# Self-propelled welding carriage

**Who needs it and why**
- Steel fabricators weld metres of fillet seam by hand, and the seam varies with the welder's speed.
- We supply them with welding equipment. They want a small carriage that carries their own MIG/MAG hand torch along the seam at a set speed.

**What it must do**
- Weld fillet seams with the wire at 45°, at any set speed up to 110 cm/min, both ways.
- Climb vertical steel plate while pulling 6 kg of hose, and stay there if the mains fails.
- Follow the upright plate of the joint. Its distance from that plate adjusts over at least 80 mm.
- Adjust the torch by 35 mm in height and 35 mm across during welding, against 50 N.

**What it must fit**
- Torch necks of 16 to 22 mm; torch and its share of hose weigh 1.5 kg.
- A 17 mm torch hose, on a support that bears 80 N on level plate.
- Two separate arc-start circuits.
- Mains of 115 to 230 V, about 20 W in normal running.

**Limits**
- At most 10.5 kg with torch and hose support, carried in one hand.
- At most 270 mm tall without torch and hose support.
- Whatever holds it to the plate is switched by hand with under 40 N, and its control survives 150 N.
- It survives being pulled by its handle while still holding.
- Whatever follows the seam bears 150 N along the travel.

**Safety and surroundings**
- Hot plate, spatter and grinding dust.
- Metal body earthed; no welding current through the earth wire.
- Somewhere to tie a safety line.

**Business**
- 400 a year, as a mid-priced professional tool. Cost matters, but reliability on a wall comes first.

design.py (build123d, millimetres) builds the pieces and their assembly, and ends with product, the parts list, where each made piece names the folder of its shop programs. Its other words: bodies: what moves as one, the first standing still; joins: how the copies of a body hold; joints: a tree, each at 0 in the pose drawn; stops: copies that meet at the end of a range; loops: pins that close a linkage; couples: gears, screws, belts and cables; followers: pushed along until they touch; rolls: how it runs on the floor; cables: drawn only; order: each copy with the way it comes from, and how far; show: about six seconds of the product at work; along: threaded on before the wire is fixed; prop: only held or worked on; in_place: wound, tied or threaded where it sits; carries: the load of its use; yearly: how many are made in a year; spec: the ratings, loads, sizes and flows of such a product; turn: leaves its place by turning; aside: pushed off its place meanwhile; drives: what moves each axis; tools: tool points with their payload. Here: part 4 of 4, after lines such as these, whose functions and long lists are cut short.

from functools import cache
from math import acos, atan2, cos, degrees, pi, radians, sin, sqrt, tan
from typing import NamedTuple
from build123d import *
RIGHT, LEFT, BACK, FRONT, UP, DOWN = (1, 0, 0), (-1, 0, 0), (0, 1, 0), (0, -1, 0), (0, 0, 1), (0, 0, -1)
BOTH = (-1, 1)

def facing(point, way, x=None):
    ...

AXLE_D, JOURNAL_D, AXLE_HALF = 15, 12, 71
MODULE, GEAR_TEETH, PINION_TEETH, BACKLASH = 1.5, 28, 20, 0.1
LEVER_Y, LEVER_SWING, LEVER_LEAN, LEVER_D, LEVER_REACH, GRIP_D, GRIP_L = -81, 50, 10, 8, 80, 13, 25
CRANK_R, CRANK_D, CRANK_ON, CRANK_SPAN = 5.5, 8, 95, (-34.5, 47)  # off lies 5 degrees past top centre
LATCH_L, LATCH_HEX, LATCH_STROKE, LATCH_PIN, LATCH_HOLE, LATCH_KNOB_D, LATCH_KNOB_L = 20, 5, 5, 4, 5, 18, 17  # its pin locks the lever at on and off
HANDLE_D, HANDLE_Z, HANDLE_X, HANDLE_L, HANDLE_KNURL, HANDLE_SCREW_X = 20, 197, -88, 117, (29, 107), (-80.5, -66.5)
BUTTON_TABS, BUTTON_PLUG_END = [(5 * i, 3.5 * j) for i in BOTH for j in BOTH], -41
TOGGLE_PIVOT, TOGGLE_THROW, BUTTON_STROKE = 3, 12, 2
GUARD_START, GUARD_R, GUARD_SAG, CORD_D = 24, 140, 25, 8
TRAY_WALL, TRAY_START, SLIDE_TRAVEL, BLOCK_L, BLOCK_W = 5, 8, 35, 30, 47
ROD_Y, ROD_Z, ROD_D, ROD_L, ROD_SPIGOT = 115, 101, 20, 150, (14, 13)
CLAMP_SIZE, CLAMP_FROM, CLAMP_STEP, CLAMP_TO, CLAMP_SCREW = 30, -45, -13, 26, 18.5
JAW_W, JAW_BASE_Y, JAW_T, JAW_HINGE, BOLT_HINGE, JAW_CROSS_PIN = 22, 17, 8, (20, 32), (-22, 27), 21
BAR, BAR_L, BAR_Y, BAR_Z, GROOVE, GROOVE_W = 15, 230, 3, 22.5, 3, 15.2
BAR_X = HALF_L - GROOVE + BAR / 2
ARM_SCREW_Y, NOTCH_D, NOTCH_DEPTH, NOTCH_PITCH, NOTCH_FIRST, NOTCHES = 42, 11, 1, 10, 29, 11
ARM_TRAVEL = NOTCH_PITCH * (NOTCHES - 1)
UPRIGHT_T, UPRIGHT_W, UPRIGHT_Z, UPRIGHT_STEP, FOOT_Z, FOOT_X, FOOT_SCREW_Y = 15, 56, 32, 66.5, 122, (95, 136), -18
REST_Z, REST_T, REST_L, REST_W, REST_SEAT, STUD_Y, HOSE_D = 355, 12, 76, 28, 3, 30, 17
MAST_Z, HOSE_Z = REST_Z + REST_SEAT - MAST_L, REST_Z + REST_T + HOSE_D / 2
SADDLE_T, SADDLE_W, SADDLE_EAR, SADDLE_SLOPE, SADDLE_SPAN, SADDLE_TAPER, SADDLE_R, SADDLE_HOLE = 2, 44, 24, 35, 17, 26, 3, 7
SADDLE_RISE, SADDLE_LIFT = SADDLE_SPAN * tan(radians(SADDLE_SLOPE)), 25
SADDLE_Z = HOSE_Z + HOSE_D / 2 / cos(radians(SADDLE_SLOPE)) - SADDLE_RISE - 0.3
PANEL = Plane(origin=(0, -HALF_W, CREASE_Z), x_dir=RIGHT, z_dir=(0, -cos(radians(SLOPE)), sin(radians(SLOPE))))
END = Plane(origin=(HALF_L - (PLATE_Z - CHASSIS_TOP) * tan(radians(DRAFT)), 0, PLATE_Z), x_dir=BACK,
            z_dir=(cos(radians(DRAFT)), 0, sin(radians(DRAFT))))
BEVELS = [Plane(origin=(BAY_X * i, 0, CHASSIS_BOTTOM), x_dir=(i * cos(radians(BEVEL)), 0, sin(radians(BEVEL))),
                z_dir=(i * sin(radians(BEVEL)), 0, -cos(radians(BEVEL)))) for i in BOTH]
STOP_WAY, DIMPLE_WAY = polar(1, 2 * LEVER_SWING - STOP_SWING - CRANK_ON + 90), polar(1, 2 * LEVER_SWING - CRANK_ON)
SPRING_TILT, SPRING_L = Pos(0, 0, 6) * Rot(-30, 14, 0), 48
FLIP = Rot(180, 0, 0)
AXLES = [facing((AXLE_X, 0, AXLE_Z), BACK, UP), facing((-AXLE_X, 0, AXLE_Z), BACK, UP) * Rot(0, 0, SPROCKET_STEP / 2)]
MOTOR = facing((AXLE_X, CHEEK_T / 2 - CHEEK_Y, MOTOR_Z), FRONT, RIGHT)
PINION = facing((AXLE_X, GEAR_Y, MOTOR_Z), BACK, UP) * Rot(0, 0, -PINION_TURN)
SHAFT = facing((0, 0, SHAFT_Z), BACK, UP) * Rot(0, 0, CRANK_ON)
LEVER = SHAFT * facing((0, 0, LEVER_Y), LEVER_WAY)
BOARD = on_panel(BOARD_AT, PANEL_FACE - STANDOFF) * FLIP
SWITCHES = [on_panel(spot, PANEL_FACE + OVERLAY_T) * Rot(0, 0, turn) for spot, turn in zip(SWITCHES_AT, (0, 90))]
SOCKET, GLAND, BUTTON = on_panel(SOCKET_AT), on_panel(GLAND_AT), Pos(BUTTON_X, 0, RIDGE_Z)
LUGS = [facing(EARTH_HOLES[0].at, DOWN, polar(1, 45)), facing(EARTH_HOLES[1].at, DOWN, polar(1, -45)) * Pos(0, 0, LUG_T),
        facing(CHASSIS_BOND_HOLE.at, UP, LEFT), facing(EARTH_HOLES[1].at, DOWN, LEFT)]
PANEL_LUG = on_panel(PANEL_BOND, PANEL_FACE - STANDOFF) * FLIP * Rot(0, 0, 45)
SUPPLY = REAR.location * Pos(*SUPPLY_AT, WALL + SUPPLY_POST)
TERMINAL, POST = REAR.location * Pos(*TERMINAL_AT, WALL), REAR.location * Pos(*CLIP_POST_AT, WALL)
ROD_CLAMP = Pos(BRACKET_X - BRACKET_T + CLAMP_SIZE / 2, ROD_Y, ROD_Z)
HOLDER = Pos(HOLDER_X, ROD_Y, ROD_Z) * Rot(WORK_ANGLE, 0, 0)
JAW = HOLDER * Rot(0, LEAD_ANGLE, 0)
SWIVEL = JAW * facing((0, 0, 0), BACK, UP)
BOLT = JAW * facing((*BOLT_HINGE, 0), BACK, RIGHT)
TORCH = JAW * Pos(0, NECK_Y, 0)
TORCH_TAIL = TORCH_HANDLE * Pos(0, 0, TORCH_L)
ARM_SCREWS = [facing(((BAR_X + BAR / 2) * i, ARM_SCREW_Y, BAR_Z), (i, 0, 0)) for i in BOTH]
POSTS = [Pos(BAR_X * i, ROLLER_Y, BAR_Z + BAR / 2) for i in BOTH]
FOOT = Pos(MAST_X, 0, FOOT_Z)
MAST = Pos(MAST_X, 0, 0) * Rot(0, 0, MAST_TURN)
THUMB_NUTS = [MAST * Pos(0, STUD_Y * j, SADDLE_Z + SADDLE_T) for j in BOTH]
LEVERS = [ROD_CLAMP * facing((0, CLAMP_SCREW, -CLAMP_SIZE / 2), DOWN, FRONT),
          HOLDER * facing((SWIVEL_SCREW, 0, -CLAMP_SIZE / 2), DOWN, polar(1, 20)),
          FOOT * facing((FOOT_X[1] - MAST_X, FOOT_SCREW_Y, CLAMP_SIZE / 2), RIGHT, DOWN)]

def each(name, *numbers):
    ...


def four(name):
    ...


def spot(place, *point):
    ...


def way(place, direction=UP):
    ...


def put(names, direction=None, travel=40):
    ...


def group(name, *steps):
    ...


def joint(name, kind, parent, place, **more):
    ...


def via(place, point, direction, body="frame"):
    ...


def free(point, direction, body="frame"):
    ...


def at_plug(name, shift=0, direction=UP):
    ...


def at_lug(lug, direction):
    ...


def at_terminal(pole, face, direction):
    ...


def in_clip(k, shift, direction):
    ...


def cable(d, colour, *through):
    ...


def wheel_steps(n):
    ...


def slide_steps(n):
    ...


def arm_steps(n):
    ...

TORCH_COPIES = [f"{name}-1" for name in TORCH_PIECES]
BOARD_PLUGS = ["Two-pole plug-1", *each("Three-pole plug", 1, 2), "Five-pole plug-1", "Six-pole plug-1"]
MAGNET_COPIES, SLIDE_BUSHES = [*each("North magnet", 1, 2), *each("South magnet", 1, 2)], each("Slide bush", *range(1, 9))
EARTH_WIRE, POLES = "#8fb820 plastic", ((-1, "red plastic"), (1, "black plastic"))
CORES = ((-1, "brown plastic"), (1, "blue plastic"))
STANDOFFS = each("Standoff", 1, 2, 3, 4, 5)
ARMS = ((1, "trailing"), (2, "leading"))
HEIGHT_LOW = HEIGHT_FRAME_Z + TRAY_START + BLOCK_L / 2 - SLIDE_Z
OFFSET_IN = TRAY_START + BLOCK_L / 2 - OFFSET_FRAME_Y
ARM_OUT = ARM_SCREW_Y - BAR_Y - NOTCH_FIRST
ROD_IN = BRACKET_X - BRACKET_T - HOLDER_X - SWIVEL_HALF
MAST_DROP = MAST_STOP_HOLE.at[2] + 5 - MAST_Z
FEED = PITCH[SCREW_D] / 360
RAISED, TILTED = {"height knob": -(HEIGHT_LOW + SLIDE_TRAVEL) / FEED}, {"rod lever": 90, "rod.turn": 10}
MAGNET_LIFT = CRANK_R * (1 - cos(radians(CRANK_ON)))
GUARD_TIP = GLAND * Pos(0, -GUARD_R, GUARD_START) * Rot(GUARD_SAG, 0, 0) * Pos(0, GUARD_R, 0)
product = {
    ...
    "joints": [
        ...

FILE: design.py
        # Clamp levers and arm screws unscrew altogether; their ranges are the turn that frees the clamp
        # Rod and swivel turn all round when empty; their ranges end where this torch meets the plate or the carriage
        joint("rod lever", "screw", "offset", LEVERS[0], pitch=1, range=[0, 90]),
        joint("rod", "turn-slide", "offset", ROD_CLAMP * facing((0, 0, 0), RIGHT), after={"rod lever": 90} | RAISED, comes_out=True,
              range={"slide": [ROD_IN + CLAMP_SIZE - ROD_L, ROD_IN], "turn": [-10, 46]}, holds_by=["Rod clamp-1", "Rod-1"]),
        joint("swivel lever", "screw", "rod", LEVERS[1], pitch=1, range=[0, 90]),
        joint("swivel", "hinge", "rod", SWIVEL, range=[-68, 60], after={"swivel lever": 90} | RAISED | TILTED,
              holds_by=["Swivel block-1", "Insulator-1"]),
        # Over a 25 mm neck the jaw stands 26 degrees open and the bolt leans in by 18.5
        joint("swing bolt", "hinge", "swivel", JAW * Pos(*BOLT_HINGE), range=[-18.5, 145], after={"jaw knob": 360 * 27, "jaw": 26},
              holds_by=["Jaw knob-1", "Jaw-1"]),
        joint("jaw knob", "screw", "swing bolt", BOLT, pitch=1, range=[0, 360 * 30], comes_out=True),
        joint("jaw", "hinge", "swivel", JAW * Pos(*JAW_HINGE) * FLIP, range=[0, 99], after={"jaw knob": 2160, "swing bolt": 90},
              holds_by=["Jaw knob-1", "Jaw-1"]),
        *[joint(f"{side} arm screw", "screw", "frame", ARM_SCREWS[n - 1], pitch=1, range=[0, 180]) for n, side in ARMS],
        *[joint(f"{side} arm", "slide", "frame", facing((BAR_X * BOTH[n - 1], ARM_SCREW_Y, BAR_Z), BACK), range=[ARM_OUT - ARM_TRAVEL, ARM_OUT],
                after={f"{side} arm screw": 180} | ({"dust cap": 45} if side == "leading" else {}),
                holds_by=[f"Notch washer-{n}", f"Guide bar-{n}"]) for n, side in ARMS],
        *[joint(f"{side} roller", "hinge", f"{side} arm", POSTS[n - 1]) for n, side in ARMS],
        joint("mast lever", "screw", "frame", LEVERS[2], pitch=1, range=[0, 90]),
        joint("mast", "turn-slide", "frame", FOOT, range={"slide": [MAST_DROP, FOOT_Z - MAST_Z], "turn": [-180, 180]}, after={"mast lever": 90},
              comes_out=True, holds_by=["Mast clamp-1", "Mast-1"]),
        *[joint(f"thumb nut {n}", "screw", "mast", THUMB_NUTS[n - 1], pitch=1, range=[0, 360 * 35], comes_out=True) for n in (1, 2)],
        # The thumb nuts press the saddle onto the hose; a hand holds it only while they are backed off
        joint("hose saddle", "slide", "mast", MAST * Pos(0, 0, SADDLE_Z), range=[0, SADDLE_LIFT], holds_by="hand",
              after={f"thumb nut {n}": 360 * SADDLE_LIFT for n in (1, 2)}),
    ],
    "stops": [
        {"joint": "magnet lever", "at": -2 * LEVER_SWING, "between": ["Stop pin-1", "Chassis-1"]},
        {"joint": "magnet lever", "at": 0, "between": ["Guide bush-1", "Buffer-1"]},
        *[{"joint": "height", "at": HEIGHT_LOW + run, "between": ["Cross block-1", "Height frame-1"]} for run in (0, SLIDE_TRAVEL)],
        *[{"joint": "offset", "at": OFFSET_IN + run, "between": ["Cross block-1", "Offset frame-1"]} for run in (0, SLIDE_TRAVEL)],
        *[{"joint": f"{side} arm", "at": ARM_OUT - run, "between": [f"Guide bar-{n}", f"Arm screw-{n}"]} for n, side in ARMS for run in (0, ARM_TRAVEL)],
        {"joint": "mast.slide", "at": MAST_DROP, "between": ["Mast-1", "Stop screw-1"]},
    ],
    "loops": [{"between": ["magnet", "magnet lever"], "type": "slot", "at": spot(SHAFT, CRANK_R, 0, 0), "axis": BACK, "along": RIGHT}],
    "followers": [{"joint": "detent", "between": ["Detent ball-1", "Eccentric shaft-1"], "toward": -1}],
    "couples": [
        {"follows": "motor shaft", "drive": "travel", "ratio": -GEAR_TEETH / PINION_TEETH, "between": ["Pinion-1", "Axle gear-1"]},
        {"follows": "trailing axle", "drive": "travel", "between": ["Sprocket-2", "Sprocket-1"], "belt": "Chain-1"},
        {"follows": "tension sprocket", "drive": "travel", "between": ["Tension sprocket-1", "Sprocket-1"], "belt": "Chain-1"},
        {"follows": "height", "drive": "height knob", "ratio": -FEED, "between": ["Slide nut-1", "Lead screw-1"]},
        {"follows": "offset", "drive": "offset knob", "ratio": FEED, "between": ["Slide nut-2", "Lead screw-2"]},
    ],
    "rolls": {"along": RIGHT, "wheels": [["travel", "Tyre-1"], ["travel", "Tyre-2"], ["trailing axle", "Tyre-3"], ["trailing axle", "Tyre-4"]],
              "driven_by": "travel"},
    "drives": [{"joint": "travel", "by": ["Gearmotor-1", "Gearmotor shaft-1"], "rated": 5.4, "peak": 8.8, "speed": 35}],
    "tools": [{"on": "Jaw base-1", "at": spot(TORCH), "payload_kg": 1.5}],
    "carries": [{"on": ["Jaw base-1"], "newtons": 15}, {"on": ["Hose rest-1"], "newtons": 80}],
    # Rails: mains 115-230 V, 0.3 A: cord, terminal block, two-pole power button with its ring light, fused supply.
    #        24 V, 1.05 A: supply to J1 of the controller, behind fuse F1.  5 V, 0.1 A: converter U3 on the controller.
    # Gearmotor (0.65 A, limited to 1 A): H-bridge U2 and shunt R1, J2 pins 1 and 2.  Hall encoder: 5 V and two inputs of U1, J2 pins 3 to 6.
    # Direction switch: J3.  Arc switch: J4.  Two arc circuits: 48 V 3 A, the poles of relay K1, J5, arc socket.
    # Earth: the cord has its own screw in the housing; a second one bonds chassis and panel. The coats are masked under the lugs.
    # The mains cores are sleeved, short and shrouded at both ends. If the cord slips, they go taut long before its earth core, which lies in a loop.
    # The other leads lie in loops, so that the panel comes out 60 mm to be unplugged and the housing lifts off the chassis.
    # The power button cuts drive and arc; the worm and the permanent magnets then hold the carriage.
    "cables": [
        cable(CORD_D, "black rubber", via(GLAND, (0, 0, -10), UP), via(GLAND, (0, 0, GUARD_START), UP), via(GUARD_TIP, (0, 0, 0), UP),
              free((112, -225, 92), (0.4, -0.72, -0.57)), free((205, -335, CORD_D / 2), (0.7, -0.7, 0))),
        cable(CORD_D, "black rubber", via(SOCKET, (0, 0, 56), UP), free((84, -160, 110), (0.35, -0.88, -0.33)),
              free((135, -240, 50), (0.52, -0.62, -0.58)), free((205, -320, CORD_D / 2), (0.7, -0.7, 0))),
        *[cable(2.4, colour, via(GLAND, (-1.5, 1.3 * j, -10), DOWN), free((51 + 1.5 * j, -9, 127 + 2 * j), (-0.7, 1, 0.25)),
                free((37 + 4 * j, 16, 133), (-0.1, 1, 0)), at_terminal(j, 1, FRONT)) for j, colour in CORES],
        cable(1.8, EARTH_WIRE, via(GLAND, (2, 0, -10), DOWN), free((78, -10, 116), (0.1, 1, -0.8)), free((76, 14, 103), BACK),
              free((68, 27, 122), (-0.5, 0, 1)), free((50, 20, 140), (-1, -1, 0.2)), at_lug(LUGS[0], LEFT)),
        *[cable(2.4, colour, at_terminal(j, -1, FRONT), free((47 + 4 * j, 34 + 2 * j, 89), (1, -0.9, -0.2)), free((68, 13 + 3 * j, 96), (0.2, -1, 0.3)),
                via(BUTTON, (5, 3.5 * j, BUTTON_PLUG_END), UP)) for j, colour in CORES],
        *[cable(2.4, colour, via(BUTTON, (-5, 3.5 * j, BUTTON_PLUG_END), DOWN), free((45, 6 + 2 * j, 101 + j), (-1, 0.3, -0.1)), in_clip(0, 1.3 * j, LEFT),
                via(SUPPLY, (33, 3 * j, 13), DOWN)) for j, colour in CORES],
        cable(1.8, EARTH_WIRE, at_lug(LUGS[2], RIGHT), free((-62, -34, 60), (-1, 0.2, 1)), free((-77, -16, 110), (0, 0.2, 1)),
              free((-56, -10, 138), (1, 0.1, 0.2)), in_clip(2, 0, RIGHT), at_lug(LUGS[3], LEFT)),
        cable(1.8, EARTH_WIRE, at_lug(PANEL_LUG, RIGHT), free((48, -30, 95), (0.3, 1, -0.2)), free((40, -9, 102), (-0.6, 0.4, 1)),
              free((29, -15, 130), (-0.3, -0.2, 1)), at_lug(LUGS[1], LEFT)),
        *[cable(1.6, colour, at_plug("supply", 1.25 * j), free((-38, -10, 128 - j), (1, 0.2, 0.3)), free((-22, 1, 132 - j), (0, 1, 0.2)),
                in_clip(1, j, RIGHT), free((-72, 4 + j, 122), (-0.2, 0, -1)), via(SUPPLY, (-33, 2 * j, 13), DOWN)) for j, colour in POLES],
        *[cable(d, colour, at_plug("motor", shift), free((-42, -18 - shift, 91), (1, 0.5, 0.3)), free((-22, -8 - shift, 106), (0, 0.1, 1)),
                free((-38, -6 - shift, 121), (-1, 0, 0)), via(MOTOR, (-102.5, 22, shift - 17), FRONT))
          for d, colour, shift in ((1.6, "red plastic", -6.25), (1.6, "black plastic", -3.75), (2.4, "grey plastic", 2.5))],
        *[cable(1.2, colour, at_plug(plug, 2.5 * k), via(PANEL.location, (*bight, 1.5 * k - 29), direction), via(switch, (4.7 * k * i, 0, -16), UP))
          for switch, i, (plug, bight, direction) in zip(SWITCHES, BOTH, (("direction", (19, 51), RIGHT), ("arc switch", (23, 32), (1, -1.2, 0))))
          for k, colour in ((-1, "white plastic"), (0, "black plastic"), (1, "yellow plastic"))],
        cable(2.6, "grey plastic", at_plug("arc socket"), free((9, -20, 88), (0.5, 1, 0.3)), free((36, -4, 90), RIGHT),
              free((64, -19, 89), (0.5, -1, 0)), via(SOCKET, (0, 0, -13), UP)),
        cable(HOSE_D, "#3c3c40 rubber", via(TORCH_TAIL * SPRING_TILT, (0, 0, SPRING_L), UP, "swivel"), free((0, 2, 380), (1, 0.5, -0.1), "mast"),
              via(MAST, (-SADDLE_W / 2, 0, HOSE_Z), RIGHT, "mast")),
        cable(HOSE_D, "#3c3c40 rubber", via(MAST, (SADDLE_W / 2, 0, HOSE_Z), RIGHT, "mast"),
              free((200, -42, 343), (0.72, -0.35, -0.6), "mast"), free((401, -130, 82), (0.57, -0.26, -0.76)), free((520, -185, HOSE_D / 2), (0.9, -0.4, 0))),
    ],
    # Set screws, wheel screws, the plunger, screws and guide pins of the magnet unit, its lever and the saddle studs go in with thread locker
    "order": [
        put("Chassis-1"), put("Shaft bush-1", FRONT), put("Shaft bush-2", BACK), put("Eccentric shaft-1", FRONT, 130),
        put("Stop pin-1", way(SHAFT, tuple(STOP_WAY)), 50),
        group("magnet unit", put("Magnet carrier-1"), put(each("Guide bush", 1, 2), UP), put("Lift fork-1", UP), put(each("Fork screw", 1, 2), UP),
              put(MAGNET_COPIES, DOWN), put(four("Magnet screw"), DOWN)),
        {"put": ["@magnet unit"], "path": [[-9.5, 0, 0], [0, 0, -40]]},
        *[step for n in (1, 2) for step in (group(f"guide pin {n}", put(f"Guide pin-{n}"), put(f"Buffer-{n}", UP)),
                                            put(f"Guide washer-{n}", LEFT if n == 1 else RIGHT, 30), put(f"@guide pin {n}", DOWN, 50))],
        put(["Detent plunger-1", "Detent ball-1"], UP, 50),
        # One hub at a time is held in line while its axle is pushed through; the leading axle stops half-way for its gear
        put("Sprocket-2", UP, 80), put("Axle-2", BACK, 140), put("Sprocket pin-2", way(AXLES[1], RIGHT), 70),
        put("Sprocket-1", UP, 80), put("Axle-1", BACK, 140), put("Axle gear-1", UP, 80) | {"aside": {"Axle-1": [0, AXLE_HALF, 0]}},
        put(["Sprocket pin-1", "Gear pin-1"], UP, 70),
        *[step for n in (1, 2, 3, 4) for step in wheel_steps(n)],
        group("motor unit", put(["Gearmotor-1", "Gearmotor shaft-1"]), put("Motor key-1", way(PINION, RIGHT), 120),
              put("Drive cheek-1", FRONT), put(four("Motor screw"), FRONT), put("Pinion-1", FRONT), put("Hub set screw-1", UP)),

        group("tensioner", put("Tension stud-1"), put("Tension sprocket-1", FRONT), put("Drive cheek-2", FRONT),
              put("Tension washer-1", FRONT), put("Tension nut-1", FRONT)),
        put("@tensioner", UP, 70), put(each("Cheek screw", 3, 4), RIGHT), {"put": ["Chain-1"], "in_place": "threaded"},
        put("@motor unit", UP, 70), put(each("Cheek screw", 1, 2), RIGHT), put("Grease screw-1", FRONT),
        put("Drive cover-1", UP), put(four("Drive cover screw"), UP),
        *[put(f"Earth {name}-3", UP, 50) for name in ("lug", "washer", "screw")],
        put("Bottom sheet-1", DOWN), put(each("Sheet screw", 1, 2), BEVELS[0].z_dir), put(each("Sheet screw", 3, 4), BEVELS[1].z_dir),
        put(each("Cover spacer", 1, 2, 3), BACK), put("Wheel cover-1", BACK), put(each("Cover screw", 1, 2, 3), BACK),
        put("Latch block-1", FRONT), put(each("Latch screw", 1, 2), FRONT), put(["Latch plunger-1", "Latch pin-1"], UP, 50),
        put("Magnet lever-1", way(LEVER)), put("Lever grip-1", way(LEVER)), put("Safety eye-1", LEFT), put("Safety eye-2", RIGHT),
        group("supply unit", put("Power supply-1"), put(four("Supply post"), way(SUPPLY, DOWN)), put(four("Supply screw"), way(SUPPLY))),
        group("clip unit", put("Clip post-1"), put("Cable clip-1", way(POST)), put("Clip screw-1", way(POST))),
        group("hood", put("Housing-1"), put(each("Earth lug", 1, 4), DOWN, 90), put("Earth lug-2", DOWN, 90),
              put(each("Earth washer", 1, 2), DOWN, 90), put(each("Earth screw", 1, 2), DOWN, 90),
              put(["Power button-1", "Button plunger-1", "Button light-1"], UP), put("Button nut-1", DOWN, 90), put("Button plug-1", DOWN, 90),
              put(each("Cable clip", 2, 3), DOWN, 90), put(each("Clip screw", 2, 3), DOWN, 90),
              {"put": ["Terminal block-1"], "path": [[0, -10, 0], [0, 0, -90]]}, put(each("Terminal screw", 1, 2), way(SUPPLY, DOWN)),
              put(each("Terminal nut", 1, 2), way(SUPPLY), 20),
              {"put": ["@clip unit"], "path": [[0, -10, 0], [0, 0, -90]]}, put("Rear screw-5", way(SUPPLY, DOWN)),
              {"put": ["@supply unit"], "path": [[0, -10, 0], [0, 0, -90]]}, put(four("Rear screw"), way(SUPPLY, DOWN)),
              put("Cord gland-1", PANEL.z_dir), put("Arc socket-1", PANEL.z_dir), put(each("Socket screw", 1, 2, 4), PANEL.z_dir),
              put("Rating plate-1", END.z_dir), put(four("Plate screw"), END.z_dir)),
        put("@hood", UP), put(each("Housing screw", 1, 2), LEFT), put(each("Housing screw", 3, 4), RIGHT),
        group("board", put("Controller-1"), put(BOARD_PLUGS, way(BOARD)), put("Display-1", PANEL.z_dir),
              put(["Potentiometer-1", "Potentiometer shaft-1"], PANEL.z_dir)),
        group("control panel", put("Panel-1"), put(STANDOFFS, PANEL.z_dir), put("Overlay-1", PANEL.z_dir),
              *[put(f"Panel earth {name}-1", way(BOARD)) for name in ("lug", "washer", "screw")],
              *[put([f"Toggle switch-{n}", f"Toggle lever-{n}"], way(BOARD)) for n in (1, 2)],
              *[put([f"Switch boot-{n}", f"Boot tip-{n}"], PANEL.z_dir) for n in (1, 2)],
              put("@board", way(BOARD)), put(four("Board screw"), way(BOARD)), put("Dial nut-1", PANEL.z_dir),
              put(["Speed knob-1", "Knob cap-1"], PANEL.z_dir)),
        put("@control panel", PANEL.z_dir), put(four("Panel screw"), PANEL.z_dir),
        put("Handle-1", UP), put(each("Handle screw", 1, 2), UP),
        put("Height frame-1", LEFT), put(four("Frame screw"), LEFT),
        group("block", put("Cross block-1"), put("Slide nut-1", DOWN), put("Slide nut-2", BACK),
              *[put(each("Slide bush", n, n + 2), side) for n, side in ((1, DOWN), (2, UP), (5, BACK), (6, FRONT))]),
        put("@block", LEFT), *slide_steps(1), put("Offset frame-1", LEFT), *slide_steps(2),
        group("bracket", put("Bracket-1"), put("Rod clamp-1", RIGHT), put(each("Block screw", 1, 2, 3), LEFT), put("Clamp lever-1", DOWN)),
        put("@bracket", LEFT), put(four("Bracket screw"), LEFT),
        group("torch clamp", put("Jaw base-1"), put("Swivel pin-1", way(SWIVEL, DOWN)), put("Cross pin-1", way(JAW)),
              put("Insulator-1", way(SWIVEL, DOWN)), put("Swing bolt-1", way(BOLT)), put("Swing pin-1", way(JAW))),
        group("holder", put("Swivel block-1"), put("@torch clamp", way(SWIVEL)), put("Rod-1", RIGHT), put("Rod pin-1", way(HOLDER)),
              put("Clamp lever-2", way(LEVERS[1]))),
        put("@holder", LEFT, 130),
        *arm_steps(1), *arm_steps(2),
        put("Upright-1", RIGHT), put([*four("Upright screw"), "Stop screw-1"], RIGHT), put("Mast clamp-1", UP), put(each("Foot screw", 1, 2), UP),
        group("hose mast", put("Mast-1"), put("Hose rest-1", UP), put("Mast screw-1", UP), put(each("Saddle stud", 1, 2), UP)),
        put("@hose mast", UP, 70), put("Clamp lever-3", RIGHT),
        put(["Cap eyelet-1", "Socket cap-1"], PANEL.z_dir), put("Socket screw-3", PANEL.z_dir), put("Arc plug-1", PANEL.z_dir),
        put(TORCH_COPIES, way(BOLT), 60), put("Jaw-1", way(BOLT), 60), put("Hinge pin-1", way(JAW)), put("Jaw knob-1", way(BOLT)),
        put("Torch hose-1", UP, 50), put("Hose saddle-1", UP, 50), put(each("Thumb nut", 1, 2), UP, 50),
    ],
    "show": [
        {"move": {"latch": LATCH_STROKE}, "seconds": 0.2},
        {"move": {"magnet lever": -2 * LEVER_SWING, "rod lever": 90, "swivel lever": 90}, "seconds": 0.5},
        {"move": {"latch": 0, "height knob": -20 / FEED, "offset knob": 12 / FEED}, "seconds": 0.7},
        {"move": {"rod.slide": -30, "rod.turn": 12, "swivel": -15}, "seconds": 0.7},
        {"move": {"latch": LATCH_STROKE, "rod.slide": -10, "rod.turn": 0, "swivel": 0}, "seconds": 0.6},
        {"move": {"magnet lever": 0, "rod lever": 0, "swivel lever": 0}, "seconds": 0.5},
        {"move": {"latch": 0, "height knob": 0, "offset knob": -10 / FEED}, "seconds": 0.9},
        {"move": {"power button": -BUTTON_STROKE, "speed knob": -90}, "light": True, "seconds": 0.4},
        {"move": {"arc switch": TOGGLE_THROW, "direction switch": TOGGLE_THROW}, "seconds": 0.2},
        {"move": {"travel": 360}, "seconds": 3, "steady": True},
    ],
    "spec": {
        "grams": 9400,
        "volts": 230, "watts": 20,
        "loads": [{"on": "Handle-1", "newtons": 390, "way": UP, "at": [-10, 0, HANDLE_Z]},  # pulled off the plate with the magnet on
                  {"joint": "magnet lever", "newtons": 150}, {"on": "Roller-2", "newtons": 150, "way": LEFT}],
        "work": [*[{"drive": f"{axis} knob", "by": "finger", "out": axis, "travel": SLIDE_TRAVEL, "newtons": 50} for axis in ("height", "offset")],
                 {"drive": "magnet lever", "by": "hand", "out": "magnet", "travel": MAGNET_LIFT, "newtons": 300}],
    },
}
